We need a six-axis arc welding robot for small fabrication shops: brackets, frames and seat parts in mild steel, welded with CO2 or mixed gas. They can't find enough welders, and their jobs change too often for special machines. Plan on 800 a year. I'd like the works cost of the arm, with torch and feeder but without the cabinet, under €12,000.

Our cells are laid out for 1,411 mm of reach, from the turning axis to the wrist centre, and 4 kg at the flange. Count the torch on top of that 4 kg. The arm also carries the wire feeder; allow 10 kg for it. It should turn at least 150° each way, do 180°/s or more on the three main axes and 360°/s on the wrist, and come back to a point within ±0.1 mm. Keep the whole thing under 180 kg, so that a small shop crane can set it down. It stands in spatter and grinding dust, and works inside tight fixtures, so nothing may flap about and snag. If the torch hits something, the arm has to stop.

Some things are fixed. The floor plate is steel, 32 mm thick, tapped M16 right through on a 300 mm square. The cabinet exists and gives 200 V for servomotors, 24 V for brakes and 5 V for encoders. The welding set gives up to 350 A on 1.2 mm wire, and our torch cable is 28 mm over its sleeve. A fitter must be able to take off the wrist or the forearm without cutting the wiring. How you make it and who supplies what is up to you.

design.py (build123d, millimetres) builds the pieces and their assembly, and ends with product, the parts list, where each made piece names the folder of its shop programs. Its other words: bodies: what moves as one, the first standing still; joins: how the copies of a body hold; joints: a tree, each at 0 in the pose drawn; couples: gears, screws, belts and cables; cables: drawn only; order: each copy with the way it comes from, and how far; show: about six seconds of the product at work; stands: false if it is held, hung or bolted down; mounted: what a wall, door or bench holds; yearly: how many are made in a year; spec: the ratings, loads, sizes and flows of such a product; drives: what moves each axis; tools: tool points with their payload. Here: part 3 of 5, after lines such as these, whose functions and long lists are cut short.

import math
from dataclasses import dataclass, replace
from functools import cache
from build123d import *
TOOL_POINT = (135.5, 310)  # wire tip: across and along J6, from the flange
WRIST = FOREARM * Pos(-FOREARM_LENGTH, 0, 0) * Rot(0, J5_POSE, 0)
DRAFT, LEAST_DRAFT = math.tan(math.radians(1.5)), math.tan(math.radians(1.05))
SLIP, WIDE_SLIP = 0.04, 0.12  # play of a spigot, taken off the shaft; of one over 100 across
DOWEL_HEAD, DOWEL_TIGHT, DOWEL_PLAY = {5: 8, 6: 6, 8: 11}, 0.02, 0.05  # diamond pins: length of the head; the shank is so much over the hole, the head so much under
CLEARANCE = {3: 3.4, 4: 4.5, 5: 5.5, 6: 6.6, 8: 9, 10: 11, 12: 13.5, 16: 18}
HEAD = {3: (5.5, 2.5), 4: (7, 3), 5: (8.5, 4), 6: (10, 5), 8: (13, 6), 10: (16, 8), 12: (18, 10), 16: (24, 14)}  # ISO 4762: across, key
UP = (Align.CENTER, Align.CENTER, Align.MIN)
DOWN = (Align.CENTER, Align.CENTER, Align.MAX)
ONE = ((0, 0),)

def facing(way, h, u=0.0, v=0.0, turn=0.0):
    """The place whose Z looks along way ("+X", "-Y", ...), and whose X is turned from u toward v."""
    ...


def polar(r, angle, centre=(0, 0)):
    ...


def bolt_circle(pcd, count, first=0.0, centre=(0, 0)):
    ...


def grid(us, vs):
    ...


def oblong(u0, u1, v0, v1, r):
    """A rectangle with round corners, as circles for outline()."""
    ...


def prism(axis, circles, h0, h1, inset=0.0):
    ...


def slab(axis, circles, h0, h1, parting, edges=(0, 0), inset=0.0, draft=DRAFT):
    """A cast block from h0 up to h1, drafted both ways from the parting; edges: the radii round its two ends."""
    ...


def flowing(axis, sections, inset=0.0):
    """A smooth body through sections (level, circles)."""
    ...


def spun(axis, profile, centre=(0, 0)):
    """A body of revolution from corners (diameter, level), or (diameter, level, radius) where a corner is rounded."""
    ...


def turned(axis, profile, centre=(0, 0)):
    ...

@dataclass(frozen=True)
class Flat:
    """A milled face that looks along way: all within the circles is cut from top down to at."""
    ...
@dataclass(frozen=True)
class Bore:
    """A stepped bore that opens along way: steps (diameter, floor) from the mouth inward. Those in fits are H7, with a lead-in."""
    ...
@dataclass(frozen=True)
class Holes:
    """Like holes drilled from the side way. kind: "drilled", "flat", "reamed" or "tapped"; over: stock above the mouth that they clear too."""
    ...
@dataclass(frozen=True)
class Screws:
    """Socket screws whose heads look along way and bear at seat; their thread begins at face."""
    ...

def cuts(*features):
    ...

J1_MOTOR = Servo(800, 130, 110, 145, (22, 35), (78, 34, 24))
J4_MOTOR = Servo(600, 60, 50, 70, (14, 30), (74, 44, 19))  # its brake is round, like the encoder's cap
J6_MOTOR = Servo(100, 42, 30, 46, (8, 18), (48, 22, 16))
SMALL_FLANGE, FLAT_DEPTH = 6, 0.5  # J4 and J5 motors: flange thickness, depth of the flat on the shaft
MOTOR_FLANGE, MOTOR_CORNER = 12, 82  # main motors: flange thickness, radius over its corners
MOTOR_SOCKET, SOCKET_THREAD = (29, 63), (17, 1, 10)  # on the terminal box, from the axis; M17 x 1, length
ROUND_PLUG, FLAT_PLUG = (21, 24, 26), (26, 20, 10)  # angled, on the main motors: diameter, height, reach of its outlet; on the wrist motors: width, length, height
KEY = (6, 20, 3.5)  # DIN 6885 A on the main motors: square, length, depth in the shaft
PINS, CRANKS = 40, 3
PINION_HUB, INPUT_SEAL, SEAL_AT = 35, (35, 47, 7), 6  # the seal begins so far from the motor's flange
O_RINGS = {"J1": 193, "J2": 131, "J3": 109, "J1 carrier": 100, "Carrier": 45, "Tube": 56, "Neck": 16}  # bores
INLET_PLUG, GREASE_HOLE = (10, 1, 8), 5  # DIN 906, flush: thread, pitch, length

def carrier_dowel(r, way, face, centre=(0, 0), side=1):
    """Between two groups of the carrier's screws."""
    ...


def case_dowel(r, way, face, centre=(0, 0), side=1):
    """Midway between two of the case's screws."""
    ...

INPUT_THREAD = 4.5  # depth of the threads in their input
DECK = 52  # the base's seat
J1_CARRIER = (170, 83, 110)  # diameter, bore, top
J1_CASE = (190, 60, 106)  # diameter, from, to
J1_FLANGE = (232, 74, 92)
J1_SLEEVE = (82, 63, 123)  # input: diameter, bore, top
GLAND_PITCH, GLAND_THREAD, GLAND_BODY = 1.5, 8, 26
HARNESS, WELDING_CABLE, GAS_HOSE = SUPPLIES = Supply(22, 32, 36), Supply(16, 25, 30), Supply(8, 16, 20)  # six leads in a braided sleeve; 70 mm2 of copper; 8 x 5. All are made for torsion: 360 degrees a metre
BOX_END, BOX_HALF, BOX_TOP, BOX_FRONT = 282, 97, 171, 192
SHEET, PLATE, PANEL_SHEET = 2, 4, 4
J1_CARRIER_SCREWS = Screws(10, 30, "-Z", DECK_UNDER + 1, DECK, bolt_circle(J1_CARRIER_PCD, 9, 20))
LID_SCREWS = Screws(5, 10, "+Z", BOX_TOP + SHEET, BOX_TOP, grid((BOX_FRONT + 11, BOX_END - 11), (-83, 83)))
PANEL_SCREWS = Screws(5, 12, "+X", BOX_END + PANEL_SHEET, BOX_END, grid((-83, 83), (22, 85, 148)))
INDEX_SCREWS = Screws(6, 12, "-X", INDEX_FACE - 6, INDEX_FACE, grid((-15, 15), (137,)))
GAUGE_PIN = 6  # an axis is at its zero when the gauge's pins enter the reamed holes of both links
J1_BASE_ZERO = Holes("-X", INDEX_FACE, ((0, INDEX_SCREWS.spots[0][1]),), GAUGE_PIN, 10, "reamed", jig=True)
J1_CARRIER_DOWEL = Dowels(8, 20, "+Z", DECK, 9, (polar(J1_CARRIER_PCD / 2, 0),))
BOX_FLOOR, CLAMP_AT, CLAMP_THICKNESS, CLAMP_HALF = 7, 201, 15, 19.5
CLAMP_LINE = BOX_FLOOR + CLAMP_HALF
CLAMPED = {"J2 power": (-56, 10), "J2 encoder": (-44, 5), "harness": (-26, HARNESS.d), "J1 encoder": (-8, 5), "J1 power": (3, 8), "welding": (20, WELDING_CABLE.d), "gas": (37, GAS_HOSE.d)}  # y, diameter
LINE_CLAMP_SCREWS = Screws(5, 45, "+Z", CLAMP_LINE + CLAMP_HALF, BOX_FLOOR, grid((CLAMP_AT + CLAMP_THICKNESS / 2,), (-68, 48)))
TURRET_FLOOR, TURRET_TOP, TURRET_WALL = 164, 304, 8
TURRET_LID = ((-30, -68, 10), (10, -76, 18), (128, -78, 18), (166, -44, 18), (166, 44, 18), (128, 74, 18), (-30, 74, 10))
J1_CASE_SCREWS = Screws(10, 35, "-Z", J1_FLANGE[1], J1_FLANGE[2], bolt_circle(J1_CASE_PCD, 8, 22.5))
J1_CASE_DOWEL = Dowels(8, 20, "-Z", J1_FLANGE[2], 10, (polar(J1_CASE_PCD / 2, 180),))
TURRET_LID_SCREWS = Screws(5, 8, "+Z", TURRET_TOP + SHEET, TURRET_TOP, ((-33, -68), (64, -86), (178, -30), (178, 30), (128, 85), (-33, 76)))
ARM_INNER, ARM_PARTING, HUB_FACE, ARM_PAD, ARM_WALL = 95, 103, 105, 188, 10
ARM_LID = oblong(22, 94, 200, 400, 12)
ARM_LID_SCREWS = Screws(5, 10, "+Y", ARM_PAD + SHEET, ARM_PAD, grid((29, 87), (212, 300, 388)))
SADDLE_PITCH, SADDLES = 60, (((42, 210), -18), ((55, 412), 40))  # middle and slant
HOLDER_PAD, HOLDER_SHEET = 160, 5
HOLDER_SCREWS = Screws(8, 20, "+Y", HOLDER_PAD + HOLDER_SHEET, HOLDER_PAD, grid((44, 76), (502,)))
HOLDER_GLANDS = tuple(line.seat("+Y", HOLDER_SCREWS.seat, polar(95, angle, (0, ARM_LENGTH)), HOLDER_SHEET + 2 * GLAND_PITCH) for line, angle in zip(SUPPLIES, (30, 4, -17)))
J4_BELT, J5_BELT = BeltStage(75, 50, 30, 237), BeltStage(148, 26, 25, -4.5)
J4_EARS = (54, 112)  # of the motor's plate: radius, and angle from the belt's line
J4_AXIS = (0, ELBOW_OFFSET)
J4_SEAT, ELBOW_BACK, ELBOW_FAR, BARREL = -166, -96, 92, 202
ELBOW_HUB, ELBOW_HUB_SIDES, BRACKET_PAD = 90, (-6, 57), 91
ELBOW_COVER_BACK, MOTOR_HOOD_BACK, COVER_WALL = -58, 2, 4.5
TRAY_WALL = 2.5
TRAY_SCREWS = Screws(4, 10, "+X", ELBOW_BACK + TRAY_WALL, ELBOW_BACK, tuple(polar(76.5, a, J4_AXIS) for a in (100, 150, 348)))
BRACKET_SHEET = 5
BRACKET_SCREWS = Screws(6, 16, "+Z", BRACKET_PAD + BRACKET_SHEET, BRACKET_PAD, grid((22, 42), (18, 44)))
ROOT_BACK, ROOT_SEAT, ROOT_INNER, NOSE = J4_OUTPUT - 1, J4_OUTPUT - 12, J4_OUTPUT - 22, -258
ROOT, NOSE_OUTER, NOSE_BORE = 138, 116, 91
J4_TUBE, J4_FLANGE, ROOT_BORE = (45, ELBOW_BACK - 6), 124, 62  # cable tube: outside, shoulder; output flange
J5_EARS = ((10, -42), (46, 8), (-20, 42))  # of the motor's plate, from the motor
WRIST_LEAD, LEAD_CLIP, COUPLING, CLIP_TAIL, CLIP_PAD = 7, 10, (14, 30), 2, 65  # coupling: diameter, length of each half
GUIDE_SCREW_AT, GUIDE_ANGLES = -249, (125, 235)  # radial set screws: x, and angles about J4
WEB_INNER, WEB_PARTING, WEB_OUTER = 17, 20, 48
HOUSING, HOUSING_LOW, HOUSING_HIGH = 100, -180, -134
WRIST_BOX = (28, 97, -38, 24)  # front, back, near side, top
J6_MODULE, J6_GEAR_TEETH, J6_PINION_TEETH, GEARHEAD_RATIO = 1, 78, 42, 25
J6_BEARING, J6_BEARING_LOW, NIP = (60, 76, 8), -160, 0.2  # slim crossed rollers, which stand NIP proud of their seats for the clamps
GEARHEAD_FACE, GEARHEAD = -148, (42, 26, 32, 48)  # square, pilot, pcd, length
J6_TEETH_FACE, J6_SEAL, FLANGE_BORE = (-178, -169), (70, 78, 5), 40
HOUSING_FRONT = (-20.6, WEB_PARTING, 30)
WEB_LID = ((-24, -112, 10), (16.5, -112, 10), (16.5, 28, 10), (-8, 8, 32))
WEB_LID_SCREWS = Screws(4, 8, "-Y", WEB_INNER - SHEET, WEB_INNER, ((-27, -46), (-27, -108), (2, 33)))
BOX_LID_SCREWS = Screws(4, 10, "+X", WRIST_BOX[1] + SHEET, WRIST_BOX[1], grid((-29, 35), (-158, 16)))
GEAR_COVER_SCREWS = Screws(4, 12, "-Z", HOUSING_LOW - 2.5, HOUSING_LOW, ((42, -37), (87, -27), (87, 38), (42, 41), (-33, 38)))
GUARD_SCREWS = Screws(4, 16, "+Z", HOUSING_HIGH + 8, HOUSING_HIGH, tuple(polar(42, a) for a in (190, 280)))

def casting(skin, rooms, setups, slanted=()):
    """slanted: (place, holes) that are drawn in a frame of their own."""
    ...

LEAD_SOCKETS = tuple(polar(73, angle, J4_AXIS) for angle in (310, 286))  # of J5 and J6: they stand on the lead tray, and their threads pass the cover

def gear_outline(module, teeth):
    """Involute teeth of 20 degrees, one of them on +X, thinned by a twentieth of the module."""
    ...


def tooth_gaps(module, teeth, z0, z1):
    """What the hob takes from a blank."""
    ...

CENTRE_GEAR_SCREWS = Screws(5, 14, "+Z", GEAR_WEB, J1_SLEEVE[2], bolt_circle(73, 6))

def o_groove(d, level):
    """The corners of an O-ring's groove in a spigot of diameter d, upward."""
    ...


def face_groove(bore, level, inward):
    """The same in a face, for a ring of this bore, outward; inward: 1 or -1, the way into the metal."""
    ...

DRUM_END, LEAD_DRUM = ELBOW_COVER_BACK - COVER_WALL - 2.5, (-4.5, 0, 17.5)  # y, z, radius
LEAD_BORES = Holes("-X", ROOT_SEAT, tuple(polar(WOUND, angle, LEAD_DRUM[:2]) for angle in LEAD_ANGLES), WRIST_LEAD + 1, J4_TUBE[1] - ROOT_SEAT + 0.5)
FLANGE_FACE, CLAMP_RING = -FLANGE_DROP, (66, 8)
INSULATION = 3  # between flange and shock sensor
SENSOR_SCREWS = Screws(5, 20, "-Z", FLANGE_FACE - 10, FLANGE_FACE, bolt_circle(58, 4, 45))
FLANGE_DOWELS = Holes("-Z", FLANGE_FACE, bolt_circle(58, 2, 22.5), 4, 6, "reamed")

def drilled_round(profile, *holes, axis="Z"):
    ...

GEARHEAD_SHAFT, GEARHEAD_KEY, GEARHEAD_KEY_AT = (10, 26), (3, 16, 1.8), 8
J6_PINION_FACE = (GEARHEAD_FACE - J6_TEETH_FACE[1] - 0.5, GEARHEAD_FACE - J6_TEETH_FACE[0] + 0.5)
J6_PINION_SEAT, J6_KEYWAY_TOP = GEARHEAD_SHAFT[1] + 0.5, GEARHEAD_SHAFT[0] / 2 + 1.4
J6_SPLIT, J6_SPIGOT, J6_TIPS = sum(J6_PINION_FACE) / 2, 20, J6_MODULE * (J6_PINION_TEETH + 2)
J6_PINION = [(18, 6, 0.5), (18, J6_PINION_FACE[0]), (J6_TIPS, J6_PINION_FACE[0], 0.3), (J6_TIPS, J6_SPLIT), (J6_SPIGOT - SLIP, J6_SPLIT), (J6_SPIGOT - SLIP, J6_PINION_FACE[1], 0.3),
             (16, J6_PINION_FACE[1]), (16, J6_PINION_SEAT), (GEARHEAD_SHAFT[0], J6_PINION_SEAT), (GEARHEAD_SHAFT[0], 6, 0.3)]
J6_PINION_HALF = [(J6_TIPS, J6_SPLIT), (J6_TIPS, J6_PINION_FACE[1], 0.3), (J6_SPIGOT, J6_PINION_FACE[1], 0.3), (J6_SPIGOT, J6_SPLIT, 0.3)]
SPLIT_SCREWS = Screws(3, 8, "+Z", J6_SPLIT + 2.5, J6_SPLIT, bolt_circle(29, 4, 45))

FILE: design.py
J6_PINION_HOLES, J6_HALF_HOLES = SPLIT_SCREWS.tapped(J6_SPLIT - J6_PINION_FACE[0] + 2), (SPLIT_SCREWS.sunk(J6_PINION_FACE[1]), SPLIT_SCREWS.clear())


def make_j6_pinion():
    with BuildPart() as pinion:
        add(drilled_round(J6_PINION, J6_PINION_HOLES))
        add(tooth_gaps(J6_MODULE, J6_PINION_TEETH, J6_PINION_FACE[0], J6_SPLIT), mode=Mode.SUBTRACT)
        with Locations((J6_KEYWAY_TOP / 2, 0, 0)):
            Box(J6_KEYWAY_TOP, GEARHEAD_KEY[0], J6_PINION_SEAT + 1, align=UP, mode=Mode.SUBTRACT)
    return pinion.part


def make_j6_pinion_half():
    with BuildPart() as half:
        add(drilled_round(J6_PINION_HALF, *J6_HALF_HOLES))
        add(tooth_gaps(J6_MODULE, J6_PINION_TEETH, J6_SPLIT, J6_PINION_FACE[1]), mode=Mode.SUBTRACT)
    return half.part


GEAR_COVER_LOW = HOUSING_LOW - 7
GEAR_COVER = ((0, 0, HOUSING / 2), (83, -25, 14), (83, 36, 14), HOUSING_FRONT)
GEAR_COVER_CUTS = {
    "+Z": (Bore("+Z", (0, 0), HOUSING_LOW, ((J6_SEAL[1], HOUSING_LOW - J6_SEAL[2]), (J6_SEAL[0] + 3, GEAR_COVER_LOW - 0.5)), (J6_SEAL[1],)),
           replace(GEAR_COVER_SCREWS, way="+Z", seat=HOUSING_LOW, face=GEAR_COVER_LOW).clear()),
    "-Z": (GEAR_COVER_SCREWS.sunk(GEAR_COVER_LOW),),
}


def make_gear_cover():
    return casting(prism("Z", GEAR_COVER, GEAR_COVER_LOW, HOUSING_LOW), (), GEAR_COVER_CUTS)


# ================================================================ cable guides
DOG_SCREW = (5, 10, 3.5, 2.5)  # ISO 4028: thread, length; diameter and length of its dog
GUIDE_OUTER = NOSE_BORE - 2
GUIDE_GROOVE = (GUIDE_OUTER - 4, GUIDE_SCREW_AT - 2, GUIDE_SCREW_AT + 2)  # takes the dogs of two set screws: diameter, from, to
NOSE_GUIDE = [(GUIDE_OUTER, NOSE - 1, 1), (GUIDE_OUTER, GUIDE_GROOVE[1]), GUIDE_GROOVE[:2], GUIDE_GROOVE[::2], (GUIDE_OUTER, GUIDE_GROOVE[2]), (GUIDE_OUTER, NOSE + 14, 1),
              (56, NOSE + 14, 1), (58, NOSE + 7), (68, NOSE + 2), (82, NOSE - 1)]


def make_nose_guide():
    return drilled_round(NOSE_GUIDE, axis="X")


# The leads of J5 and J6 wind and unwind side by side in a tray behind the J4 belt: between the tube's drum and the ring, its floor and the cover. Its neck shuts them off from the pulley
TRAY_FLOOR, TRAY_TOP = ELBOW_BACK + 15.5, ELBOW_COVER_BACK - COVER_WALL - 1.5
TRAY_RING = (*polar(10, J4_BELT.angle - 180, J4_AXIS), 61.5)  # set off from the motor: y, z, inner radius
TRAY_GAP, TRAY_NECK = (282, 348), ((J4_TUBE[0] + 3, J4_TUBE[1] - 3), (64, TRAY_FLOOR))  # angles between which the leads leave the ring; the neck's bore and level at its two ends
TRAY_SHELF = ((TRAY_RING[0] + 8, TRAY_RING[1] - 22, 38), *[(*spot, 10) for spot in LEAD_SOCKETS[::-1]])
LEAD_PLANES = tuple(TRAY_FLOOR + 4 + (WRIST_LEAD + 0.5) * k for k in range(2))
SOCKET_BODY, SOCKET_OUTLET = 18, 14  # of an angled socket: diameter; reach of the outlet for its lead
SOCKET_SCREWS = Screws(3, 8, "-Z", -TRAY_WALL, 0, grid((0,), (-5, 5)))
LEAD_TIE = (J4_TUBE[1] + 0.5, 4.6, 1.2)  # from, width, thickness
TRAY_RADIUS = TRAY_RING[2] - WRIST_LEAD / 2 - 1  # of a lead that lies against the ring
LEAVING = [math.degrees(math.atan2(z - TRAY_RING[1], y - TRAY_RING[0]) + math.acos(TRAY_RADIUS / math.dist((y, z), TRAY_RING[:2]))) for y, z in LEAD_SOCKETS]  # where each leaves it for its socket
SOCKET_SEATS = [facing("+X", TRAY_FLOOR, *spot, angle + 90) for spot, angle in zip(LEAD_SOCKETS, LEAVING)]


def make_lead_tray():
    under, (y, z, r), ((small, front), (wide, _)) = TRAY_FLOOR - TRAY_WALL, TRAY_RING, TRAY_NECK
    lean = LEAST_DRAFT * (TRAY_TOP - TRAY_FLOOR)
    with BuildPart() as tray:
        add(spun("X", [(0, under), (2 * (r + TRAY_WALL), under), (2 * (r + TRAY_WALL - lean), TRAY_TOP), (2 * (r + lean), TRAY_TOP), (2 * r, TRAY_FLOOR), (0, TRAY_FLOOR)], (y, z)))
        gap = ((y, z, 4), *[(*polar(2 * r, angle, (y, z)), 4) for angle in TRAY_GAP])
        add(slab("X", gap, TRAY_FLOOR, TRAY_TOP + 1, TRAY_TOP + 1), mode=Mode.SUBTRACT)
        add(prism("X", TRAY_SHELF, under, TRAY_FLOOR))
        add(spun("X", [(0, front), (small + 2 * TRAY_WALL, front), (wide + 2 * TRAY_WALL, under), (0, under)], J4_AXIS))
        add(spun("X", [(0, front), (small, front), (wide - 2, under), (wide + 1, TRAY_FLOOR), (0, TRAY_FLOOR)], J4_AXIS), mode=Mode.SUBTRACT)
        for spot in TRAY_SCREWS.spots:  # hollow legs
            root = polar(r - 8, math.degrees(math.atan2(spot[1] - z, spot[0] - y)), (y, z))
            add(prism("X", ((*spot, 6.2), (*root, 9)), under, TRAY_FLOOR))
            add(spun("X", [(0, ELBOW_BACK), (11.6, ELBOW_BACK), (12.2, under), (0, under)], spot))
            add(spun("X", [(0, TRAY_SCREWS.seat), (7.6, TRAY_SCREWS.seat), (8.2, TRAY_FLOOR), (0, TRAY_FLOOR)], spot), mode=Mode.SUBTRACT)
        add([*cuts(TRAY_SCREWS.clear()), *[seat * hole for seat in SOCKET_SEATS for hole in cuts(SOCKET_SCREWS.clear())]], mode=Mode.SUBTRACT)
    return tray.part


GUARD_LOW, GUARD_HIGH = HOUSING_HIGH, HOUSING_HIGH + 22
GUARD = ((-38, -8, 10), (-14, -14, 34), (11, -46, 7), (12, 4, 6), (-40, 4, 6))  # a horseshoe round the torch cable
GUARD_CUTS = {"+Z": (Flat("+Z", GUARD_LOW - 0.5, GUARD_HIGH, ((0, 0, 22), (0, 30, 22))), Flat("+Z", GUARD_HIGH - 7, GUARD_HIGH, ((0, 0, 26), (-40, -40, 28))),
                     GUARD_SCREWS.sunk(GUARD_HIGH), GUARD_SCREWS.clear())}


def make_wrist_guide():
    return casting(prism("Z", GUARD, GUARD_LOW, GUARD_HIGH), (), GUARD_CUTS)


# ================================================================ sheet: lids, plates and the feeder's bracket
@dataclass(frozen=True)
class Blank:
    """A laser-cut flat between two levels: its outline, and holes that are (u, v, diameter) or, as slots, tuples of circles."""
    axis: str
    low: float
    thickness: float
    circles: tuple
    holes: tuple
    drilled: tuple = ()


def clear_holes(*groups):
    return tuple((*spot, CLEARANCE[screws.d]) for screws in groups for spot in screws.spots)


def flat_piece(b):
    with BuildPart() as plate:
        add(prism(b.axis, b.circles, b.low, b.low + b.thickness))
        add([prism(b.axis, h if isinstance(h[0], tuple) else ((h[0], h[1], h[2] / 2),), b.low - 1, b.low + b.thickness + 1) for h in b.holes] + cuts(*b.drilled), mode=Mode.SUBTRACT)
    return plate.part


BOARD, BOARD_AT, BOARD_GAP = (48, 76, 1.6), (236, -28), 8  # battery junction, under the lid
BATTERY_PLUG, LINES_IN, LINES_OUT = (0, 31), (-16, -7), grid((8,), [-26 + 7.5 * k for k in range(6)])  # middles of its connectors; one goes out to each encoder
BOARD_HOLES = grid((-19, 19), (-33, 33))
SPACER_SCREWS = Screws(3, 5, "+Z", BOX_TOP + SHEET, BOX_TOP, tuple((BOARD_AT[0] + u, BOARD_AT[1] + v) for u, v in BOARD_HOLES))
BOARD_SCREWS = Screws(3, 5, "-Z", BOX_TOP - BOARD_GAP - BOARD[2], BOX_TOP - BOARD_GAP, SPACER_SCREWS.spots)
BATTERY, BATTERY_AT = (18, 52), (228, 42)
CLIP_SCREW = Screws(5, 10, "+Z", BOX_TOP + SHEET, BOX_TOP - 2, ((BATTERY_AT[0] + 17, BATTERY_AT[1]),))
PANEL_FACE, SOCKET_FLANGE = BOX_END + PANEL_SHEET, 3


@dataclass(frozen=True)
class Socket:
    """A box receptacle MS3102 to MIL-C-5015."""
    shell: int
    spot: tuple
    barrel: float
    flange: float
    pitch: float
    screw: int
    contacts: tuple  # rings: count, diameter of a pin

    @property
    def screws(self):
        return Screws(self.screw, 8, "+X", PANEL_FACE + SOCKET_FLANGE, PANEL_FACE, grid(*[(middle - self.pitch / 2, middle + self.pitch / 2) for middle in self.spot]))


POWER_SOCKET = Socket(36, (-34, 54), 52.4, 63.5, 49.2, 4, ((1, 2.4), (6, 2.4), (16, 1.6), (24, 1.6)))  # the shells differ, so that neither plug enters the other's socket
SIGNAL_SOCKET = Socket(28, (38, 104), 41.3, 50.8, 39.7, 3, ((1, 1.6), (6, 1.6), (12, 1.6), (18, 1.6)))
SOCKETS = (POWER_SOCKET, SIGNAL_SOCKET)
UNIONS, UNION_THREAD, UNION_NUT = ((CLAMPED["welding"][0], 38), (52, 38)), (16, 1, 14), (24, 8)  # welding current and gas; diameter, pitch, length; ISO 4035
TURRET_OUTLET, OUTLET_HOLE = (-6, -44), 22
SMALL_MOTOR_SCREWS = Screws(4, 10, "-Z", -SMALL_FLANGE, 0, bolt_circle(J4_MOTOR.pcd, 4, 45))
EAR, TENSION = polar(*J4_EARS), 1.5  # the motor plates slide so far each way to tension the belts
FEEDER_FOOT = BRACKET_PAD + BRACKET_SHEET + 5
FEEDER_WASHER, BUSH_COLLAR = (6.4, 18, 1.6), 5  # ISO 7093
FEEDER_SCREWS = Screws(6, 25, "-Z", BRACKET_PAD - BUSH_COLLAR - FEEDER_WASHER[2], FEEDER_FOOT, grid((100, 156), (-36, 30)))  # the feeder is at welding voltage: they pass the bracket in bushes
FEEDER_BUSH, FEEDER_BUSH_HOLE = [(20, -BUSH_COLLAR, 0.3), (20, 0), (9, 0), (9, 8, 0.3), (6.3, 8), (6.3, -BUSH_COLLAR)], 9.4
FEEDER_CAP = [(0, -15.5), (23, -15.5, 1), (23, -0.5), (19.6, -0.5), (19.6, -13.5), (0, -13.5)]  # grips the bush's collar and encloses the live washer and head; z = 0 is the bracket's underside

BOX_LID = Blank("Z", BOX_TOP, SHEET, oblong(BOX_FRONT + 3, BOX_END, -BOX_HALF + 5, BOX_HALF - 5, 6), clear_holes(LID_SCREWS, SPACER_SCREWS, CLIP_SCREW))
PANEL = Blank("X", BOX_END, PANEL_SHEET, oblong(-BOX_HALF + 5, BOX_HALF - 5, 10, 160, 6),
              clear_holes(PANEL_SCREWS) + tuple((*s.spot, s.barrel + 0.6) for s in SOCKETS) + tuple((*spot, UNION_THREAD[0] + 0.5) for spot in UNIONS), tuple(s.screws.tapped(PANEL_SHEET + 2) for s in SOCKETS))
INDEX_PLATE = Blank("X", INDEX_SCREWS.seat, 6, oblong(-27, 27, 127, 148, 3), clear_holes(INDEX_SCREWS) + ((*J1_BASE_ZERO.spots[0], GAUGE_PIN + 1),))
TURRET_COVER = Blank("Z", TURRET_TOP, SHEET, TURRET_LID, clear_holes(TURRET_LID_SCREWS) + ((*TURRET_OUTLET, OUTLET_HOLE),))
ARM_COVER = Blank("Y", ARM_PAD, SHEET, ARM_LID, clear_holes(ARM_LID_SCREWS))
SADDLE = Blank("Z", 0, 6, ((-SADDLE_PITCH / 2, 0, 9), (SADDLE_PITCH / 2, 0, 9)), ((-14, 0, 6), (14, 0, 6)), (Holes("+Z", 6, grid((-SADDLE_PITCH / 2, SADDLE_PITCH / 2), (0,)), 6, 8, "tapped"),))
HOLDER = Blank("Y", HOLDER_PAD, HOLDER_SHEET, (*[(*spot, 12) for spot in HOLDER_SCREWS.spots], (*HOLDER_GLANDS[1].spots[0], 22), (*HOLDER_GLANDS[0].spots[0], 24)), clear_holes(HOLDER_SCREWS), HOLDER_GLANDS)
WEB_COVER = Blank("Y", WEB_INNER - SHEET, SHEET, WEB_LID, clear_holes(WEB_LID_SCREWS))
MOTOR_BOX_COVER = Blank("X", WRIST_BOX[1], SHEET, oblong(-35, 41, -164, 22, 6), clear_holes(BOX_LID_SCREWS))
FEEDER_INSULATOR = Blank("Z", BRACKET_PAD + BRACKET_SHEET, 5, oblong(84, 172, -52, 46, 6), tuple((*spot, FEEDER_BUSH_HOLE) for spot in FEEDER_SCREWS.spots))
LINE_GROOVES = [c for y, d in sorted(CLAMPED.values(), reverse=True) for c in ((y + d / 2 + 0.8, CLAMP_LINE - 1, 1), (y, CLAMP_LINE, 0.2 - d / 2), (y - d / 2 - 0.8, CLAMP_LINE - 1, 1))]  # each squeezes its line by 0.4
CLAMP_ENDS = oblong(LINE_CLAMP_SCREWS.spots[0][1] - 7, LINE_CLAMP_SCREWS.spots[1][1] + 7, BOX_FLOOR, CLAMP_LINE, 1)
LINE_CLAMP = Blank("X", CLAMP_AT, CLAMP_THICKNESS, (*CLAMP_ENDS[:3], *LINE_GROOVES, CLAMP_ENDS[3]), (), (replace(LINE_CLAMP_SCREWS, seat=CLAMP_LINE).clear(),))  # one half
BUSH_HOLE = 7.5  # in the sensor and in this insulator
SENSOR_FLANGE = (94, FLANGE_FACE - INSULATION - 10)  # diameter, lower face
TORCH_INSULATOR = [(SENSOR_FLANGE[0], FLANGE_FACE - INSULATION, 0.3), (SENSOR_FLANGE[0], FLANGE_FACE, 0.3), (FLANGE_BORE - 4, FLANGE_FACE, 0.3), (FLANGE_BORE - 4, FLANGE_FACE - INSULATION, 0.3)]
TORCH_INSULATOR_HOLES = (Holes("+Z", FLANGE_FACE, SENSOR_SCREWS.spots, BUSH_HOLE, INSULATION + 0.5), Holes("+Z", FLANGE_FACE, FLANGE_DOWELS.spots, 4.2, INSULATION + 0.5))


def motor_plate(circles, ears):
    """z = 0 is the motor's flange, and the belt pulls toward -X."""
    slots = [((u - TENSION, v, CLEARANCE[4] / 2), (u + TENSION, v, CLEARANCE[4] / 2)) for u, v in ears]
    return Blank("Z", 0, PLATE, circles, ((0, 0, J4_MOTOR.pilot + 0.3), *slots), (SMALL_MOTOR_SCREWS.tapped(PLATE + 2),))


PLATE_CORNERS = [(*spot, 7) for spot in SMALL_MOTOR_SCREWS.spots]
J4_PLATE_EARS, J5_PLATE_EARS = ((EAR[0], -EAR[1]), EAR), tuple((x, -z) for x, z in J5_EARS)
J4_MOTOR_PLATE = motor_plate(((*J4_PLATE_EARS[0], 8), PLATE_CORNERS[3], PLATE_CORNERS[0], (*J4_PLATE_EARS[1], 8), PLATE_CORNERS[1], PLATE_CORNERS[2]), J4_PLATE_EARS)
MOTOR_PLATE = motor_plate(((*J5_PLATE_EARS[2], 8), PLATE_CORNERS[3], (*J5_PLATE_EARS[1], 8), PLATE_CORNERS[0], (*J5_PLATE_EARS[0], 8), PLATE_CORNERS[1], PLATE_CORNERS[2]), J5_PLATE_EARS)


def make_box_lid():
    return flat_piece(BOX_LID)


def make_connector_plate():
    return flat_piece(PANEL)


def make_index_plate():
    return flat_piece(INDEX_PLATE)


def make_turret_cover():
    return flat_piece(TURRET_COVER)


def make_arm_cover():
    return flat_piece(ARM_COVER)


def make_harness_saddle():
    return flat_piece(SADDLE)


def make_motor_plate():
    return flat_piece(MOTOR_PLATE)


def make_j4_motor_plate():
    return flat_piece(J4_MOTOR_PLATE)


def make_supply_holder():
    return flat_piece(HOLDER)


def make_web_cover():
    return flat_piece(WEB_COVER)


def make_motor_box_cover():
    return flat_piece(MOTOR_BOX_COVER)


def make_feeder_insulator():
    return flat_piece(FEEDER_INSULATOR)


def make_line_clamp():
    return flat_piece(LINE_CLAMP)


def make_torch_insulator():
    return drilled_round(TORCH_INSULATOR, *TORCH_INSULATOR_HOLES)


BRACKET_SPAN, BRACKET_SIDES, BRACKET_TONGUE = (80, 174), (-56, 54), (12, -2)  # x of the shelf; y of its bend and far edge; x and y at which the tongue begins
BRACKET_DROP, BRACKET_BEND = 62, 5  # lower edge of the apron; inner radius
BRACKET_HOLES = clear_holes(BRACKET_SCREWS) + FEEDER_INSULATOR.holes
BRACKET_WING = (98, 206, 92)  # carries the glands of the supply lines: x from, to; its far edge, which the lower arm passes
BRACKET_GLANDS = tuple(line.seat("+Z", BRACKET_PAD + BRACKET_SHEET, (x, 71), BRACKET_SHEET + 2 * GLAND_PITCH) for line, x in zip(SUPPLIES, (182, 142, 112)))


def bracket_shelf(near):
    """The corners of tongue and shelf, whose near edge lies at y = near."""
    (x0, x1), (x, y), far, (w0, w1, wing) = BRACKET_SPAN, BRACKET_TONGUE, BRACKET_SIDES[1], BRACKET_WING
    return [(x, y), (x0 - 14, y), (x0, y - 14), (x0, near), (x1, near), (x1, far - w1 + x1), (w1, far), (w1, wing), (w0, wing), (w0, far), (x, far)]


def make_feeder_bracket():
    (x0, x1), bend, top = BRACKET_SPAN, BRACKET_SIDES[0], BRACKET_PAD + BRACKET_SHEET
    with BuildPart() as bracket:
        with BuildSketch(Plane.XY.offset(BRACKET_PAD)):
            Polygon(*bracket_shelf(bend), align=None)
            for x, y, d in BRACKET_HOLES:
                with Locations((x, y)):
                    Circle(d / 2, mode=Mode.SUBTRACT)
        extrude(amount=BRACKET_SHEET)
        with BuildSketch(Plane.YZ.offset(x0)):
            with BuildLine():
                outer = CenterArc((bend, BRACKET_PAD - BRACKET_BEND), BRACKET_BEND + BRACKET_SHEET, 90, 90)
                inner = CenterArc((bend, BRACKET_PAD - BRACKET_BEND), BRACKET_BEND, 90, 90)
                Polyline(outer @ 1, ((outer @ 1).X, BRACKET_DROP), ((inner @ 1).X, BRACKET_DROP), inner @ 1)
                Line((bend, BRACKET_PAD), (bend, top))
            make_face()
        extrude(amount=x1 - x0)
        add(cuts(*BRACKET_GLANDS), mode=Mode.SUBTRACT)
    return bracket.part


def make_battery_board():
    with BuildPart() as board:
        with BuildSketch():
            Rectangle(*BOARD[:2])
            with Locations(*BOARD_HOLES):
                Circle(3.2 / 2, mode=Mode.SUBTRACT)
        extrude(amount=BOARD[2])
    return board.part


# ================================================================ torch
SENSOR_TOP, SENSOR_BODY, SENSOR_NOSE = FLANGE_FACE - INSULATION, (78, -240), (36, -302)  # diameter, lower end
NECK_TUBE, NECK_BEND, NECK_START = (16, 2.5), (45, 60), -250  # diameter, wall; angle, radius; its upper end in the sensor
NECK_END, NECK_RING, NECK_PIN = 92, -258, -277  # back from the wire tip; levels of its O-ring and of the screw that clocks it
NECK_LEAD_IN = (15, 2.5, 1)  # for the O-ring, ISO 3601-2: angle, length, radius of both edges
NECK_CLAMP = Screws(5, 16, "-Y", -5, 0.5, ((12.5, -292),))  # draws the sensor's slit nose shut on the neck, for the welding current
NOZZLE = WRIST * Pos(TOOL_POINT[0], 0, FLANGE_FACE - TOOL_POINT[1]) * Rot(0, -NECK_BEND[0], 0)  # z = 0 at the wire tip
NECK_TANGENT = NECK_BEND[1] * math.tan(math.radians(NECK_BEND[0] / 2))
NECK_LEGS = (NECK_START - FLANGE_FACE + TOOL_POINT[1] - TOOL_POINT[0] - NECK_TANGENT, math.hypot(TOOL_POINT[0], TOOL_POINT[0]) - NECK_TANGENT - NECK_END)
NECK_LENGTH = sum(NECK_LEGS) + math.radians(NECK_BEND[0]) * NECK_BEND[1]
HOOD, HOOD_WALL = ((70, SENSOR_BODY[1] - 6), (47, SENSOR_NOSE[1] - 2.5)), 2.5  # diameter and level at its two ends; the gap lets it tilt 6 degrees with the nose
HOOD_SCREWS = Screws(3, 8, "-Z", HOOD[1][1], SENSOR_NOSE[1], bolt_circle(29, 2, 90))  # of PEEK, as they go into the live nose
HOOD_KEY_HOLES = (Holes("-Y", -34, ((0, NECK_PIN),), 6, 12), Holes("-Y", -30, NECK_CLAMP.spots, 9.5, 19))
HOOD_RIBS = 8
SENSOR_WAIST, SWITCH_CAP = -218, (30, -30, 6, -215)  # level of the sensor's V-groove; x, y, radius, lower end
BOOT_WALL, BOOT_MOUTH, BOOT_STRETCH = 2, 44, 2  # a rubber boot covers the live sensor from the insulator to just above the hood; it is moulded so much under size, and its bead snaps into the V-groove
CONE_SCREW, NECK_SEAT = (5, 10, 1.25), 3.2  # ISO 4027: thread, length, flat of its point; mouth of the 90 degree seat in which it centres the neck
SEAT_PILOT = Holes("-Y", -NECK_TUBE[0] / 2, ((0, NECK_PIN),), 1, 1.3)
SLEEVE, SLEEVE_END = (NECK_TUBE[0] + 1.8, 0.9), NECK_END - 4  # insulates the live tube from the jacket, and laps over the nozzle's insulator: diameter, wall
JACKET, JACKET_TOP, JACKET_END = (21, 1.5), SENSOR_NOSE[1] - 4, NECK_END + 4  # the outer tube. Neck, sleeve and jacket are slid together straight, and then bent in one stroke
NECK_BORE, THREADS_FROM, SEAT_END = NECK_TUBE[0] - 2 * NECK_TUBE[1], 66, 115
NOZZLE_THREAD = Holes("+Z", 84, ONE, 18, 20, "tapped", pitch=1)  # the nozzle screws onto a brass seat on the jacket
SEAT_RELIEF, SEAT_BORE, SEAT_STEP = (16.6, NOZZLE_THREAD.mouth - 2, NOZZLE_THREAD.mouth), 14, 86  # diameter, from, to
NOZZLE_SEAT = [(NOZZLE_THREAD.d, THREADS_FROM, 0.6), (NOZZLE_THREAD.d, SEAT_RELIEF[1]), SEAT_RELIEF[:2], SEAT_RELIEF[::2], (22, NOZZLE_THREAD.mouth), (22, JACKET_END - 2), (24, JACKET_END - 2), (24, SEAT_END, 0.5),
               (JACKET[0], SEAT_END, 0.3), (JACKET[0], JACKET_END), (SLEEVE[0] + 0.2, JACKET_END), (SLEEVE[0] + 0.2, SEAT_STEP), (SEAT_BORE, SEAT_STEP), (SEAT_BORE, THREADS_FROM)]
HOLDER_SHANK, HOLDER_COLLAR, INSULATOR_END = 10, (13, 88), THREADS_FROM - 2
NOZZLE_INSULATOR = [(SEAT_BORE - 0.1, INSULATOR_END, 0.3), (SEAT_BORE - 0.1, SEAT_STEP), (SLEEVE[0], SEAT_STEP), (SLEEVE[0], SLEEVE_END), (NECK_TUBE[0], SLEEVE_END), (NECK_TUBE[0], NECK_END),
                    (HOLDER_COLLAR[0] + 0.2, NECK_END), (HOLDER_COLLAR[0] + 0.2, HOLDER_COLLAR[1]), (HOLDER_SHANK + 0.2, HOLDER_COLLAR[1]), (HOLDER_SHANK + 0.2, INSULATOR_END)]  # over 3 mm of creepage to the seat at each end
GAS_NOZZLE = [(17, 15, 0.4), (22, 42), (22, NOZZLE_THREAD.mouth, 0.4), (17, NOZZLE_THREAD.mouth), (17, 60.9), (15.6, 60.9), (15.6, 42), (14, 28), (14, 15)]
FUNNEL, HOLDER_BORE, HOLDER_END = 60, 6, NECK_END + 12  # angle of the cones that lead liner and wire in
TIP_SEAT, TIP_END = 36, 44


def funnel(mouth, bore, level):
    return [(mouth, level), (bore, level - (mouth - bore) / 2 / math.tan(math.radians(FUNNEL / 2)))]

TIP_HOLDER = [(HOLDER_SHANK, TIP_SEAT, 0.5), (HOLDER_SHANK, HOLDER_COLLAR[1]), HOLDER_COLLAR, (HOLDER_COLLAR[0], NECK_END), (NECK_BORE - 0.1, NECK_END), (NECK_BORE - 0.1, HOLDER_END),
              *funnel(NECK_BORE - 0.8, HOLDER_BORE, HOLDER_END), (HOLDER_BORE, 48), (5, 47.8), (5, TIP_SEAT)]  # silver brazed into the neck with a torch
TIP_THREAD, GAS_PORTS = Holes("-Z", TIP_SEAT, ONE, 6, 10, "tapped"), Holes("+X", 6.5, ((0, 58),), 2.5, 13.5)
CONTACT_TIP = [(6, 16, 0.5), (8, 22), (8, TIP_SEAT), (4.6, TIP_SEAT), (4.6, TIP_SEAT + 1.6), (6, TIP_SEAT + 1.6), (6, TIP_END, 0.6), *funnel(3.8, 1.3, TIP_END), (1.3, 16)]  # M6 x 28, for 1.2 mm wire
TIP_FLATS = [Flat("-Z", 28, 18, oblong(*sorted((side * 3.5, side * 11.5)), -8, 8, 3.5)) for side in (-1, 1)]  # for a 7 mm spanner
BUSH_CUP = 13.5  # the cup stands round the screw's head, and the shank passes the torch insulator: 3 mm of creepage each way
BUSH = [(BUSH_CUP, -6, 0.3), (BUSH_CUP, 2), (BUSH_HOLE - 0.1, 2), (BUSH_HOLE - 0.1, 9.8, 0.3), (5.3, 9.8), (5.3, 0), (9.5, 0), (9.5, -6)]


def along_neck(tube, top, end):
    """A tube (diameter, wall) on the neck's line, from the level top to end short of the wire tip."""
    with BuildPart() as bent:
        with BuildLine(Plane.XZ) as path:
            first = Line((0, top), (0, NECK_START - NECK_LEGS[0]))
            bend = JernArc(first @ 1, first % 1, NECK_BEND[1], NECK_BEND[0])
            Line(bend @ 1, bend @ 1 + (bend % 1) * (NECK_LEGS[1] + NECK_END - end))
        with BuildSketch(Plane.XY.offset(top)):
            Circle(tube[0] / 2)
            Circle(tube[0] / 2 - tube[1], mode=Mode.SUBTRACT)
        sweep(path=path.line)
    return bent.part


def neck_seat():
    return [*cuts(SEAT_PILOT), SEAT_PILOT.places()[0] * spun("Z", [(0, 0), (NECK_SEAT, 0), (0, -NECK_SEAT / 2)])]


def neck_shank(low):
    """The straight tube from the level low to its upper end, which is tapered and rounded so that it slips through its O-ring."""
    (angle, length, r), d = NECK_LEAD_IN, NECK_TUBE[0]
    return spun("Z", [(d, low), (d, NECK_START - length, r), (d - 2 * length * math.tan(math.radians(angle)), NECK_START, r), (NECK_BORE, NECK_START), (NECK_BORE, low)])


def make_torch_neck():
    with BuildPart() as neck:
        add(along_neck(NECK_TUBE, NECK_RING, NECK_END))
        add(neck_shank(NECK_RING))
        add(neck_seat(), mode=Mode.SUBTRACT)
    return neck.part


def make_neck_sleeve():
    return along_neck(SLEEVE, SENSOR_NOSE[1], SLEEVE_END)


def make_neck_jacket():
    return along_neck(JACKET, JACKET_TOP, JACKET_END)


def make_nozzle_seat():
    return drilled_round(NOZZLE_SEAT)


@cache
def hood_bodies():
    """The hood's outside with its ribs, and its hollow."""
    (d0, z0), (d1, z1) = HOOD
    with BuildPart() as outside:
        add(spun("Z", [(0, z0), (d0, z0), (d1, z1, 4), (0, z1)]))
        rib = flowing("Z", [(z1 + 8, ((d1 / 2 + 0.6, 0, 1.4),)), (z0, ((d0 / 2 - 0.4, 0, 1.7),))])
        with PolarLocations(0, HOOD_RIBS, 22.5):
            add(rib)
    hollow = spun("Z", [(0, z0 + 1), (d0 - 2 * HOOD_WALL + 0.3, z0 + 1), (d1 - 2 * HOOD_WALL + 0.8, z1 + HOOD_WALL, 1.5), (SLEEVE[0] + 0.6, z1 + HOOD_WALL), (SLEEVE[0] + 0.4, z1), (0, z1)])
    return outside.part, hollow


def make_sensor_hood():
    outside, hollow = hood_bodies()
    with BuildPart() as hood:
        add(outside)
        add([hollow, *cuts(HOOD_SCREWS.clear(), *HOOD_KEY_HOLES)], mode=Mode.SUBTRACT)
    return hood.part


@cache
def boot_bodies():
    """The boot's outside, and its hollow."""
    (flange, step), (body, low), (x, y, r, cap), top, w = SENSOR_FLANGE, SENSOR_BODY, SWITCH_CAP, FLANGE_FACE - 0.5, BOOT_WALL
    with BuildPart() as outside:
        add(spun("Z", [(0, top), (flange + 2 * w, top), (flange + 2 * w, step - w, 2.5), (body + 2 + 2 * w, step - w, 1), (body + 2 + 2 * w, SENSOR_WAIST + 1), (body + 2 * w - 2, SENSOR_WAIST - 1),
                       (body + 2 * w, SENSOR_WAIST - 4), (body + 2 * w, low + 3), (body + 2 * w - 10, low - w), (0, low - w)]))
        add(spun("Z", [(0, top), (2 * (r + w), top), (2 * (r + w), cap - w, 2), (0, cap - w)], (x, y)))
    with BuildPart() as hollow:
        grips = ((flange, top), (flange, step), (body + 2, step), (body + 2, SENSOR_WAIST + 2), (body - 2, SENSOR_WAIST), (body, SENSOR_WAIST - 3), (body, low + 4), (body - 8, low))
        add(spun("Z", [(0, top), *[(d - BOOT_STRETCH, z) for d, z in grips], (BOOT_MOUTH, low), (BOOT_MOUTH, low - w), (0, low - w)]))
        add(prism("Z", ((x, y, r + 0.2),), cap, top))
    return outside.part, hollow.part


def make_sensor_boot():
    outside, hollow = boot_bodies()
    with BuildPart() as boot:
        add(outside)
        add(hollow, mode=Mode.SUBTRACT)
    return boot.part


def make_nozzle_insulator():
    return drilled_round(NOZZLE_INSULATOR)


def make_gas_nozzle():
    return drilled_round(GAS_NOZZLE, NOZZLE_THREAD)


def make_tip_holder():
    return drilled_round(TIP_HOLDER, TIP_THREAD, GAS_PORTS)


def make_contact_tip():
    return drilled_round(CONTACT_TIP, *TIP_FLATS)


def make_insulating_bush():
    return drilled_round(BUSH)


def make_feeder_bush():
    return drilled_round(FEEDER_BUSH)


def make_feeder_cap():
    return drilled_round(FEEDER_CAP)


# ================================================================ bought units, drawn to their outer sizes
def stator_section(m, shrink=0.0):
    """The frame's square, with its corners scalloped for the screws."""
    with BuildSketch() as section:
        RectangleRounded(m.frame - shrink, m.frame - shrink, m.frame / 8)
        if m.frame > 100:
            with PolarLocations(m.pcd / 2 + 7, 4, 45):
                Circle(16, mode=Mode.SUBTRACT)
        elif m is not J6_MOTOR:
            with PolarLocations(m.pcd / 2 + 2.5, 4, 45):
                Circle(6.5, mode=Mode.SUBTRACT)
    return section.sketch


def rotor_drum(m):
    return round(m.frame * 0.56)


def cap_diameter(m):
    return round(0.9 * m.frame)


def shaft_end(m):
    return Holes("+Z", m.shaft[1], ONE, 5, 16, "tapped")


def make_motor_case(m):
    large, length = m.frame > 100, m.lengths[0]
    with BuildPart() as case:
        extrude(stator_section(m, 2 * large), -length)
        if large:
            with BuildSketch():
                Rectangle(m.frame, m.frame)
                Circle(MOTOR_CORNER, mode=Mode.INTERSECT)
                with PolarLocations(m.pcd / 2, 4, 45):
                    Circle(CLEARANCE[8] / 2, mode=Mode.SUBTRACT)
            extrude(amount=-MOTOR_FLANGE)
            with Locations((-m.frame / 2 + 1, 6, -32)):  # rating plate
                Box(1.6, 36, 26)
        elif m is not J6_MOTOR:
            with BuildSketch():
                RectangleRounded(m.frame, m.frame, 4)
                with Locations(*SMALL_MOTOR_SCREWS.spots):
                    Circle(CLEARANCE[SMALL_MOTOR_SCREWS.d] / 2, mode=Mode.SUBTRACT)
            extrude(amount=-SMALL_FLANGE)
        add(turned("Z", [(0, 0), (m.pilot - SLIP, 0), (m.pilot - SLIP, 2.5 + large, 0.5), (0, 2.5 + large)]))
        with Locations((0, 0, -0.2 * length)):
            Cylinder(rotor_drum(m) / 2 + 0.5, 0.7 * length, align=DOWN, mode=Mode.SUBTRACT)
        Hole(m.shaft[0] / 2 + 0.1)
    return case.part


def make_motor_rotor(m, shaft=True):
    d, out = m.shaft[0] - 0.02, m.shaft[1] if shaft else 12
    z0, z1, end = -0.2 * m.lengths[0] - 0.5, -0.9 * m.lengths[0] + 0.5, 4 - sum(m.lengths)
    disc = -m.lengths[0] - 0.7 * m.lengths[1]
    with BuildPart() as rotor:
        add(turned("Z", [(0, out), (d, out, 0.5), (d, z0), (rotor_drum(m), z0), (rotor_drum(m), z1), (d, z1), (d, disc + 1.5), (0.6 * m.frame, disc + 1.5), (0.6 * m.frame, disc - 1.5), (d, disc - 1.5),
                         (d, end + 3), (0.4 * m.frame, end + 3), (0.4 * m.frame, end + 2), (0, end + 2)]))  # shaft, magnet drum, brake disc, code disc
        if m.frame > 100:
            add(key_shape(KEY, d, 9, KEY[0] + 1), mode=Mode.SUBTRACT)
            add(cuts(shaft_end(m)), mode=Mode.SUBTRACT)
        elif shaft:
            with Locations((m.shaft[0] / 2 - FLAT_DEPTH + 1, 0, 5)):
                Box(2, d, out, align=UP, mode=Mode.SUBTRACT)  # the flat
    return rotor.part


def motor_sockets(m):
    """The keyed sockets for power and encoder on a main motor's terminal box: the level at which each one's thread begins, and its spot."""
    rear = -sum(m.lengths[:2])
    return [(rear - reach, (side * MOTOR_SOCKET[0], MOTOR_SOCKET[1])) for side, reach in ((-1, 0), (1, 14 * (m is not J1_MOTOR)))]


def plug_screws(m):
    """They hold the flat plug on a wrist motor's socket, on its -X side."""
    side, level = (-23, FLAT_PLUG[1] / 2 - sum(m.lengths[:2])) if m is J4_MOTOR else ((1 - m.frame) / 2, -m.lengths[0] - m.lengths[1] / 2)
    return Screws(3, 10, "-X", side - 6, side, grid((-9, 9), (level,)))


def make_motor_brake(m):
    top, length = -m.lengths[0], m.lengths[1]
    with BuildPart() as brake:
        add(prism("Z", ((0, 0, cap_diameter(m) / 2),), top - length, top)) if m is J4_MOTOR else extrude(Pos(0, 0, top) * stator_section(m, 1), -length)
        chamfer(brake.faces().sort_by(Axis.Z)[-1].edges(), 0.6)
        if m.frame > 100:
            with Locations((0, MOTOR_SOCKET[1] + 1, top - length)):  # terminal box
                Box(80, 22, length - 6, align=UP)
            for level, spot in motor_sockets(m):
                add(prism("Z", ((*spot, SOCKET_THREAD[0] / 2),), level - SOCKET_THREAD[2], top - length / 2))
        else:
            screws = plug_screws(m)
            with Locations((screws.face, 0, screws.spots[0][1])):  # the plug's seat
                Box(6, m.frame, FLAT_PLUG[1], align=(Align.MAX, Align.CENTER, Align.CENTER), mode=Mode.SUBTRACT)
            add(cuts(screws.tapped()), mode=Mode.SUBTRACT)
        with Locations((0, 0, top - 0.7 * length)):
            Cylinder(0.3 * m.frame + 0.5, 3.6, mode=Mode.SUBTRACT)
        Hole(m.shaft[0] / 2 + 0.5)
    return brake.part


def make_motor_encoder(m):
    top, end, d = -sum(m.lengths[:2]), -sum(m.lengths), cap_diameter(m)
    with BuildPart() as cap:
        add(spun("Z", [(0, top), (d, top), (d - 2 * (m is not J4_MOTOR), end, m.frame / 22), (0, end)]))
        with Locations((0, 0, top)):
            Cylinder(0.2 * m.frame + 2, m.lengths[2] - 4, align=DOWN, mode=Mode.SUBTRACT)
    return cap.part


PLUG_OUTLET = ROUND_PLUG[1] - 8  # level of its cable


def make_round_plug():
    """z = 0 is the foot of the socket's thread; the cable leaves along +X."""
    (d, height, reach), (bore, _, deep) = ROUND_PLUG, SOCKET_THREAD
    with BuildPart() as plug:
        add(spun("Z", [(bore, 2), (d, 2), (d, deep + 1), (bore + 1, deep + 1), (bore + 1, height, 3), (0, height), (0, deep), (bore, deep)]))
        add(turned("X", [(0, 0), (12, 0), (12, reach - 10), (14, reach - 10), (14, reach, 1), (0, reach)], (0, PLUG_OUTLET)))
    return plug.part


def make_lead_socket(plane):
    """Angled; z = 0 is the tray's floor, and the lead comes in from +X in the given plane."""
    (d, _, length), shoulder, foot = SOCKET_THREAD, TRAY_TOP - TRAY_FLOOR - 2, ELBOW_COVER_BACK - TRAY_FLOOR
    with BuildPart() as socket:
        add(turned("Z", [(0, 0), (SOCKET_BODY, 0), (SOCKET_BODY, shoulder, 0.4), (d, shoulder), (d, foot + length, 0.6), (0, foot + length)]))
        add(prism("X", ((0, plane - TRAY_FLOOR, WRIST_LEAD / 2 + 0.4),), 0, SOCKET_OUTLET))
        add(cuts(SOCKET_SCREWS.tapped()), mode=Mode.SUBTRACT)
    return socket.part


def make_coupling_half():
    """z = 0 is where the halves meet."""
    d, length = COUPLING
    return drilled_round([(0, 0), (d, 0, 0.5), (d, length - 8), (WRIST_LEAD + 2, length), (0, length)])


def make_lead_tie():
    """Round the drum and both leads."""
    (start, width, thickness), band = LEAD_TIE, (LEAD_DRUM, *[(*spot, WRIST_LEAD / 2) for spot in LEAD_BORES.spots])
    with BuildPart() as tie:
        add(prism("X", band, start, start + width, -thickness))
        add(prism("X", band, start, start + width), mode=Mode.SUBTRACT)
    return tie.part


def make_flat_plug():
    """z = 0 is the motor's side; the cable leaves along Y, or on J4 along X."""
    width, length, height = FLAT_PLUG
    screws = replace(plug_screws(J6_MOTOR), way="+Z", seat=6, face=0, spots=grid((-9, 9), (0,)))
    with BuildPart() as plug:
        with BuildSketch():
            RectangleRounded(width, length, 4)
        extrude(amount=height)
        add(cuts(screws.sunk(height), screws.clear()), mode=Mode.SUBTRACT)
    return plug.part


def key_shape(key, shaft, start, height=0):
    square, length, depth = key
    return prism("X", ((0, start + square / 2, square / 2), (0, start + length - square / 2, square / 2)), shaft / 2 - depth, shaft / 2 - depth + (height or square))


def make_key(key, shaft, start):
    with BuildPart() as piece:
        add(key_shape(key, shaft - 0.02, start))
    return piece.part


def crank_radius(r):
    return r.module * sum(r.teeth) / 2


def o_ring_level(r):
    return (r.flange[2] + r.gears[0]) / 2 - 0.5


def case_holes(r):
    return Holes("+Z", r.flange[2], bolt_circle(*r.case_screws[1:]), r.case_screws[0], r.flange[2] - r.flange[1], "flat")


def carrier_holes(r):
    return Holes("-Z", 0, r.carrier_spots(), r.carrier_screws[0], 17, "flat")


def make_cycloid_case(r):
    (flange, z0, z1), top, bore, groove = r.flange, r.gears[0] - 0.8, r.carrier + 1, o_ring_level(r)
    body = r.body - WIDE_SLIP
    return drilled_round([(body, 6, 0.5), (body, z0), (flange, z0, 0.5), (flange, z1, 0.5), (body, z1), *o_groove(body, groove),
                          (body, top, 0.5), (bore, top), (bore, 40), (bore - 8, 38), (bore - 8, 18), (bore, 16), (bore, 6)], case_holes(r), case_dowel(r, "-Z", z1, side=-1).mate())


def make_cycloid_carrier(r):
    d, top = r.carrier - SLIP, r.gears[0] - 0.8
    return drilled_round([(d, 0, 0.5), (d, 15.8), (d - 8, 17.8), (d - 8, 38.2), (d, 40.2), (d, top, 0.5), (24, top), (24, 24), (PINION_HUB + 4, 24), (PINION_HUB + 4, 0),
                          *face_groove(O_RINGS["Carrier"], 0, 1)],
                         carrier_holes(r), carrier_dowel(r, "+Z", 0, side=-1).mate(), Holes("+Z", top, bolt_circle(2 * crank_radius(r), CRANKS), 16.1, top - 8, "flat"))


def make_cycloid_crank(r):
    with BuildPart() as crank:
        extrude(Pos(0, 0, r.gears[0]) * gear_outline(r.module, r.teeth[1]), r.gears[1] - r.gears[0], dir=(0, 0, 1))
        with Locations((0, 0, 8.1)):
            Cylinder(8, r.gears[0] - 8, align=UP)
    return crank.part


def make_j1_reducer_case():
    d, bore, (flange, z0, z1) = J1_CASE[0] - WIDE_SLIP, J1_CARRIER[0] + 1, J1_FLANGE
    return drilled_round([(d, J1_CASE[1], 0.5), (d, z0), (flange, z0, 0.5), (flange, z1, 0.5), *face_groove(O_RINGS["J1"], z1, -1)[::-1], (d, z1), (d, J1_CASE[2], 1),
                          (bore, J1_CASE[2]), (bore, 96), (bore - 10, 94), (bore - 10, 72), (bore, 70), (bore, J1_CASE[1])], J1_CASE_SCREWS.clear(), J1_CASE_DOWEL.mate())


def make_j1_reducer_carrier():
    d, bore, top = J1_CARRIER[0] - SLIP, *J1_CARRIER[1:]
    return drilled_round([(d, DECK, 1), (d, 69.8), (d - 10, 71.8), (d - 10, 94.2), (d, 96.2), (d, top, 1), (bore, top), (bore, 90), (bore + 8, 90), (bore + 8, 80), (bore, 80), (bore, DECK, 1),
                          *face_groove(O_RINGS["J1 carrier"], DECK, 1)], J1_CARRIER_SCREWS.tapped(), J1_CARRIER_DOWEL.mate())


def make_j1_reducer_input():
    d, bore, top = J1_SLEEVE[0] - SLIP, *J1_SLEEVE[1:]
    return drilled_round([(d, 70), (d, 80.2), (d + 8, 80.2), (d + 8, 89.8), (d, 89.8), (d, top, 0.5), (bore, top), (bore, 70)], CENTRE_GEAR_SCREWS.tapped())


def make_wave_housing(w):
    (flange, thick), (d, pcd, count), body, top = w.flange, w.screws, w.body - (WIDE_SLIP if w.body > 100 else SLIP), w.output[1] - 1
    screws = Screws(d, 0, "+Z", thick, 0, bolt_circle(pcd, count, 180 / count))
    return drilled_round([(body, -w.depth, 0.8), (body, 0), (flange, 0), (flange, thick, 0.8), (body, thick), (body, top, 0.8), (w.output[0] + 0.9, top), (w.output[0] + 0.9, 2), (w.shaft[0] + 0.9, 2), (w.shaft[0] + 0.9, -w.depth)],
                         screws.clear())


def wave_output_holes(w):
    d, pcd, count = w.output_screws
    return Holes("+Z", w.output[1], bolt_circle(pcd, count, 180 / count), d, 1.5 * d, "flat")


def wave_input_holes(w):
    return Holes("-Z", w.end[1], bolt_circle(*w.input_screws[1:]), w.input_screws[0], INPUT_THREAD, "flat")


def make_wave_output(w):
    d, top = w.output[0] - (WIDE_SLIP if w.output[0] > 100 else SLIP), w.output[1]
    return drilled_round([(d, 2.3, 0.5), (d, top, 0.5), (w.shaft[0] + 0.9, top), (w.shaft[0] + 0.9, 2.3)], wave_output_holes(w))


def make_wave_input(w):
    (d, bore), end, low, top = w.shaft, w.end[0] - SLIP, w.end[1], w.output[1] - 1
    return drilled_round([(end, low, 0.3), (end, -w.depth - 0.4), (d, -w.depth - 0.4), (d, top, 0.5), (bore, top, 0.5), (bore, low)], wave_input_holes(w))


GEARHEAD_HOLES = Holes("+Z", 0, bolt_circle(GEARHEAD[2], 4, 45), 3, 7, "flat")
GEARHEAD_END = Holes("+Z", GEARHEAD_SHAFT[1], ONE, 4, 11, "flat")


def make_gearhead_housing():
    square, pilot, _, length = GEARHEAD
    with BuildPart() as housing:
        with BuildSketch():
            RectangleRounded(square, square, 6)
        extrude(amount=-length)
        add(turned("Z", [(0, 0), (pilot - SLIP, 0), (pilot - SLIP, 4, 0.5), (0, 4)]))
        add([*cuts(GEARHEAD_HOLES), spun("Z", [(0, 5), (14.2, 5), (14.2, -9.8), (28.4, -9.8), (28.4, -length + 7), (J6_MOTOR.pilot, -length + 7), (J6_MOTOR.pilot, -length), (0, -length)])], mode=Mode.SUBTRACT)
    return housing.part


def make_gearhead_output():
    d, out = GEARHEAD_SHAFT[0] - 0.02, GEARHEAD_SHAFT[1]
    with BuildPart() as shaft:
        add(turned("Z", [(0, out), (d, out, 0.3), (d, 6), (14, 6), (14, -10), (28, -10), (28, 7 - GEARHEAD[3]), (8.4, 7 - GEARHEAD[3]), (8.4, 13 - GEARHEAD[3]), (0, 13 - GEARHEAD[3])]))
        add([key_shape(GEARHEAD_KEY, d, GEARHEAD_KEY_AT, 4), *cuts(GEARHEAD_END)], mode=Mode.SUBTRACT)
    return shaft.part


def make_bearing_ring(outer):
    bore, od, width = J6_BEARING
    mid = (bore + od) / 2
    inner, outside = (mid + 0.6, od) if outer else (bore, mid - 0.6)
    race = [(mid + 0.6, width / 2 + 2), (mid + 4.6, width / 2), (mid + 0.6, width / 2 - 2)] if outer else [(mid - 0.6, width / 2 - 2), (mid + 3.8, width / 2), (mid - 0.6, width / 2 + 2)]
    return drilled_round([(outside, 0, 0.3), *race * (not outer), (outside, width, 0.3), (inner, width, 0.3), *race * outer, (inner, 0, 0.3)])


def make_lip_seal(d, od, width):
    h = od - d
    return drilled_round([(od, 0, 0.4), (od, width, 0.4), (d + 0.74 * h, width), (d + 0.74 * h, 0.28 * width), (d + 0.4 * h, 0.28 * width), (d + 0.4 * h, 0.9 * width), (d + 0.2 * h, 0.9 * width), (d, 0.7 * width), (d + 0.25 * h, 0)])


def make_o_ring(bore, cord):
    with BuildPart() as ring:
        Torus((bore + cord) / 2, cord / 2)
    return ring.part


@cache
def make_screw(d, length):
    """ISO 4762."""
    head, key = HEAD[d]
    with BuildPart() as screw:
        add(turned("Z", [(0, -length), (d, -length, min(0.12 * d, 0.6)), (d, 0), (head, 0), (head, d, 0.1 * d), (0, d)]))
        with BuildSketch(Plane.XY.offset(d)):
            RegularPolygon(key / 2, 6, major_radius=False)
        extrude(amount=-0.55 * d, mode=Mode.SUBTRACT)
    return screw.part


def make_set_screw(d, length, dog=0, dog_length=0):
    """ISO 4026, or ISO 4028 with a dog point."""
    tip = [(dog, -length), (dog, dog_length - length)] if dog else []
    with BuildPart() as screw:
        add(turned("Z", [(0, -length), *tip, (d, dog_length - length, 0.12 * d), (d, 0), (0, 0)]))
        with BuildSketch():
            RegularPolygon(d / 4, 6, major_radius=False)
        extrude(amount=-d / 2, mode=Mode.SUBTRACT)
    return screw.part


def make_cone_screw():
    """ISO 4027."""
    d, length, flat = CONE_SCREW
    with BuildPart() as screw:
        add(spun("Z", [(0, -length), (flat, -length), (d, (d - flat) / 2 - length), (d, 0), (0, 0)]))
        with BuildSketch():
            RegularPolygon(d / 4, 6, major_radius=False)
        extrude(amount=-d / 2, mode=Mode.SUBTRACT)
    return screw.part


def make_washer(bore, outside, thickness):
    return drilled_round([(outside, 0), (outside, thickness), (bore, thickness), (bore, 0)])


def make_hexagon(flats, length, bore):
    """A nut or a spacer."""
    with BuildPart() as piece:
        with BuildSketch():
            RegularPolygon(flats / 2, 6, major_radius=False)
            Circle(bore / 2, mode=Mode.SUBTRACT)
        extrude(amount=length)
    return piece.part


def make_screw_plug():
    """DIN 908, M10 x 1."""
    with BuildPart() as plug:
        add(turned("Z", [(0, -8), (10, -8, 0.6), (10, 0), (14, 0), (14, 3, 0.4), (0, 3)]))
        with BuildSketch(Plane.XY.offset(3)):
            RegularPolygon(2.5, 6, major_radius=False)
        extrude(amount=-5, mode=Mode.SUBTRACT)
    return plug.part


def make_inlet_plug():
    """DIN 906, its taper left out."""
    d, _, length = INLET_PLUG
    return make_set_screw(d, length)


def make_buffer():
    with BuildPart() as buffer:
        add(spun("Z", [(0, -10), (8, -10), (8, 0), (30, 0), (30, 4), (28, 20, 5), (0, 20)]))
    return buffer.part


def make_dowel(d, length):
    """ISO 2338."""
    return drilled_round([(0, 0), (d, 0, d / 10), (d, length, d / 10), (0, length)])


def make_diamond_pin(d, length):
    """Its head bears on two lands, a quarter of its diameter wide, which lie along Y; flanks at 30 degrees leave it free along X."""
    shank, head, neck, slope = d + DOWEL_TIGHT, d - DOWEL_PLAY, length - DOWEL_HEAD[d], math.tan(math.radians(30))
    waist = d / 8 + slope * math.sqrt((head / 2) ** 2 - (d / 8) ** 2)
    with BuildPart() as diamond:
        add(turned("Z", [(0, 0), (shank, 0, d / 10), (shank, neck), (head, neck), (head, length, d / 10), (0, length)]))
        with BuildSketch(Plane.XY.offset(neck)):
            Circle(d)
            Polygon((waist, 0), (0, waist / slope), (-waist, 0), (0, -waist / slope), mode=Mode.SUBTRACT)
        extrude(amount=DOWEL_HEAD[d], mode=Mode.SUBTRACT)
    return diamond.part
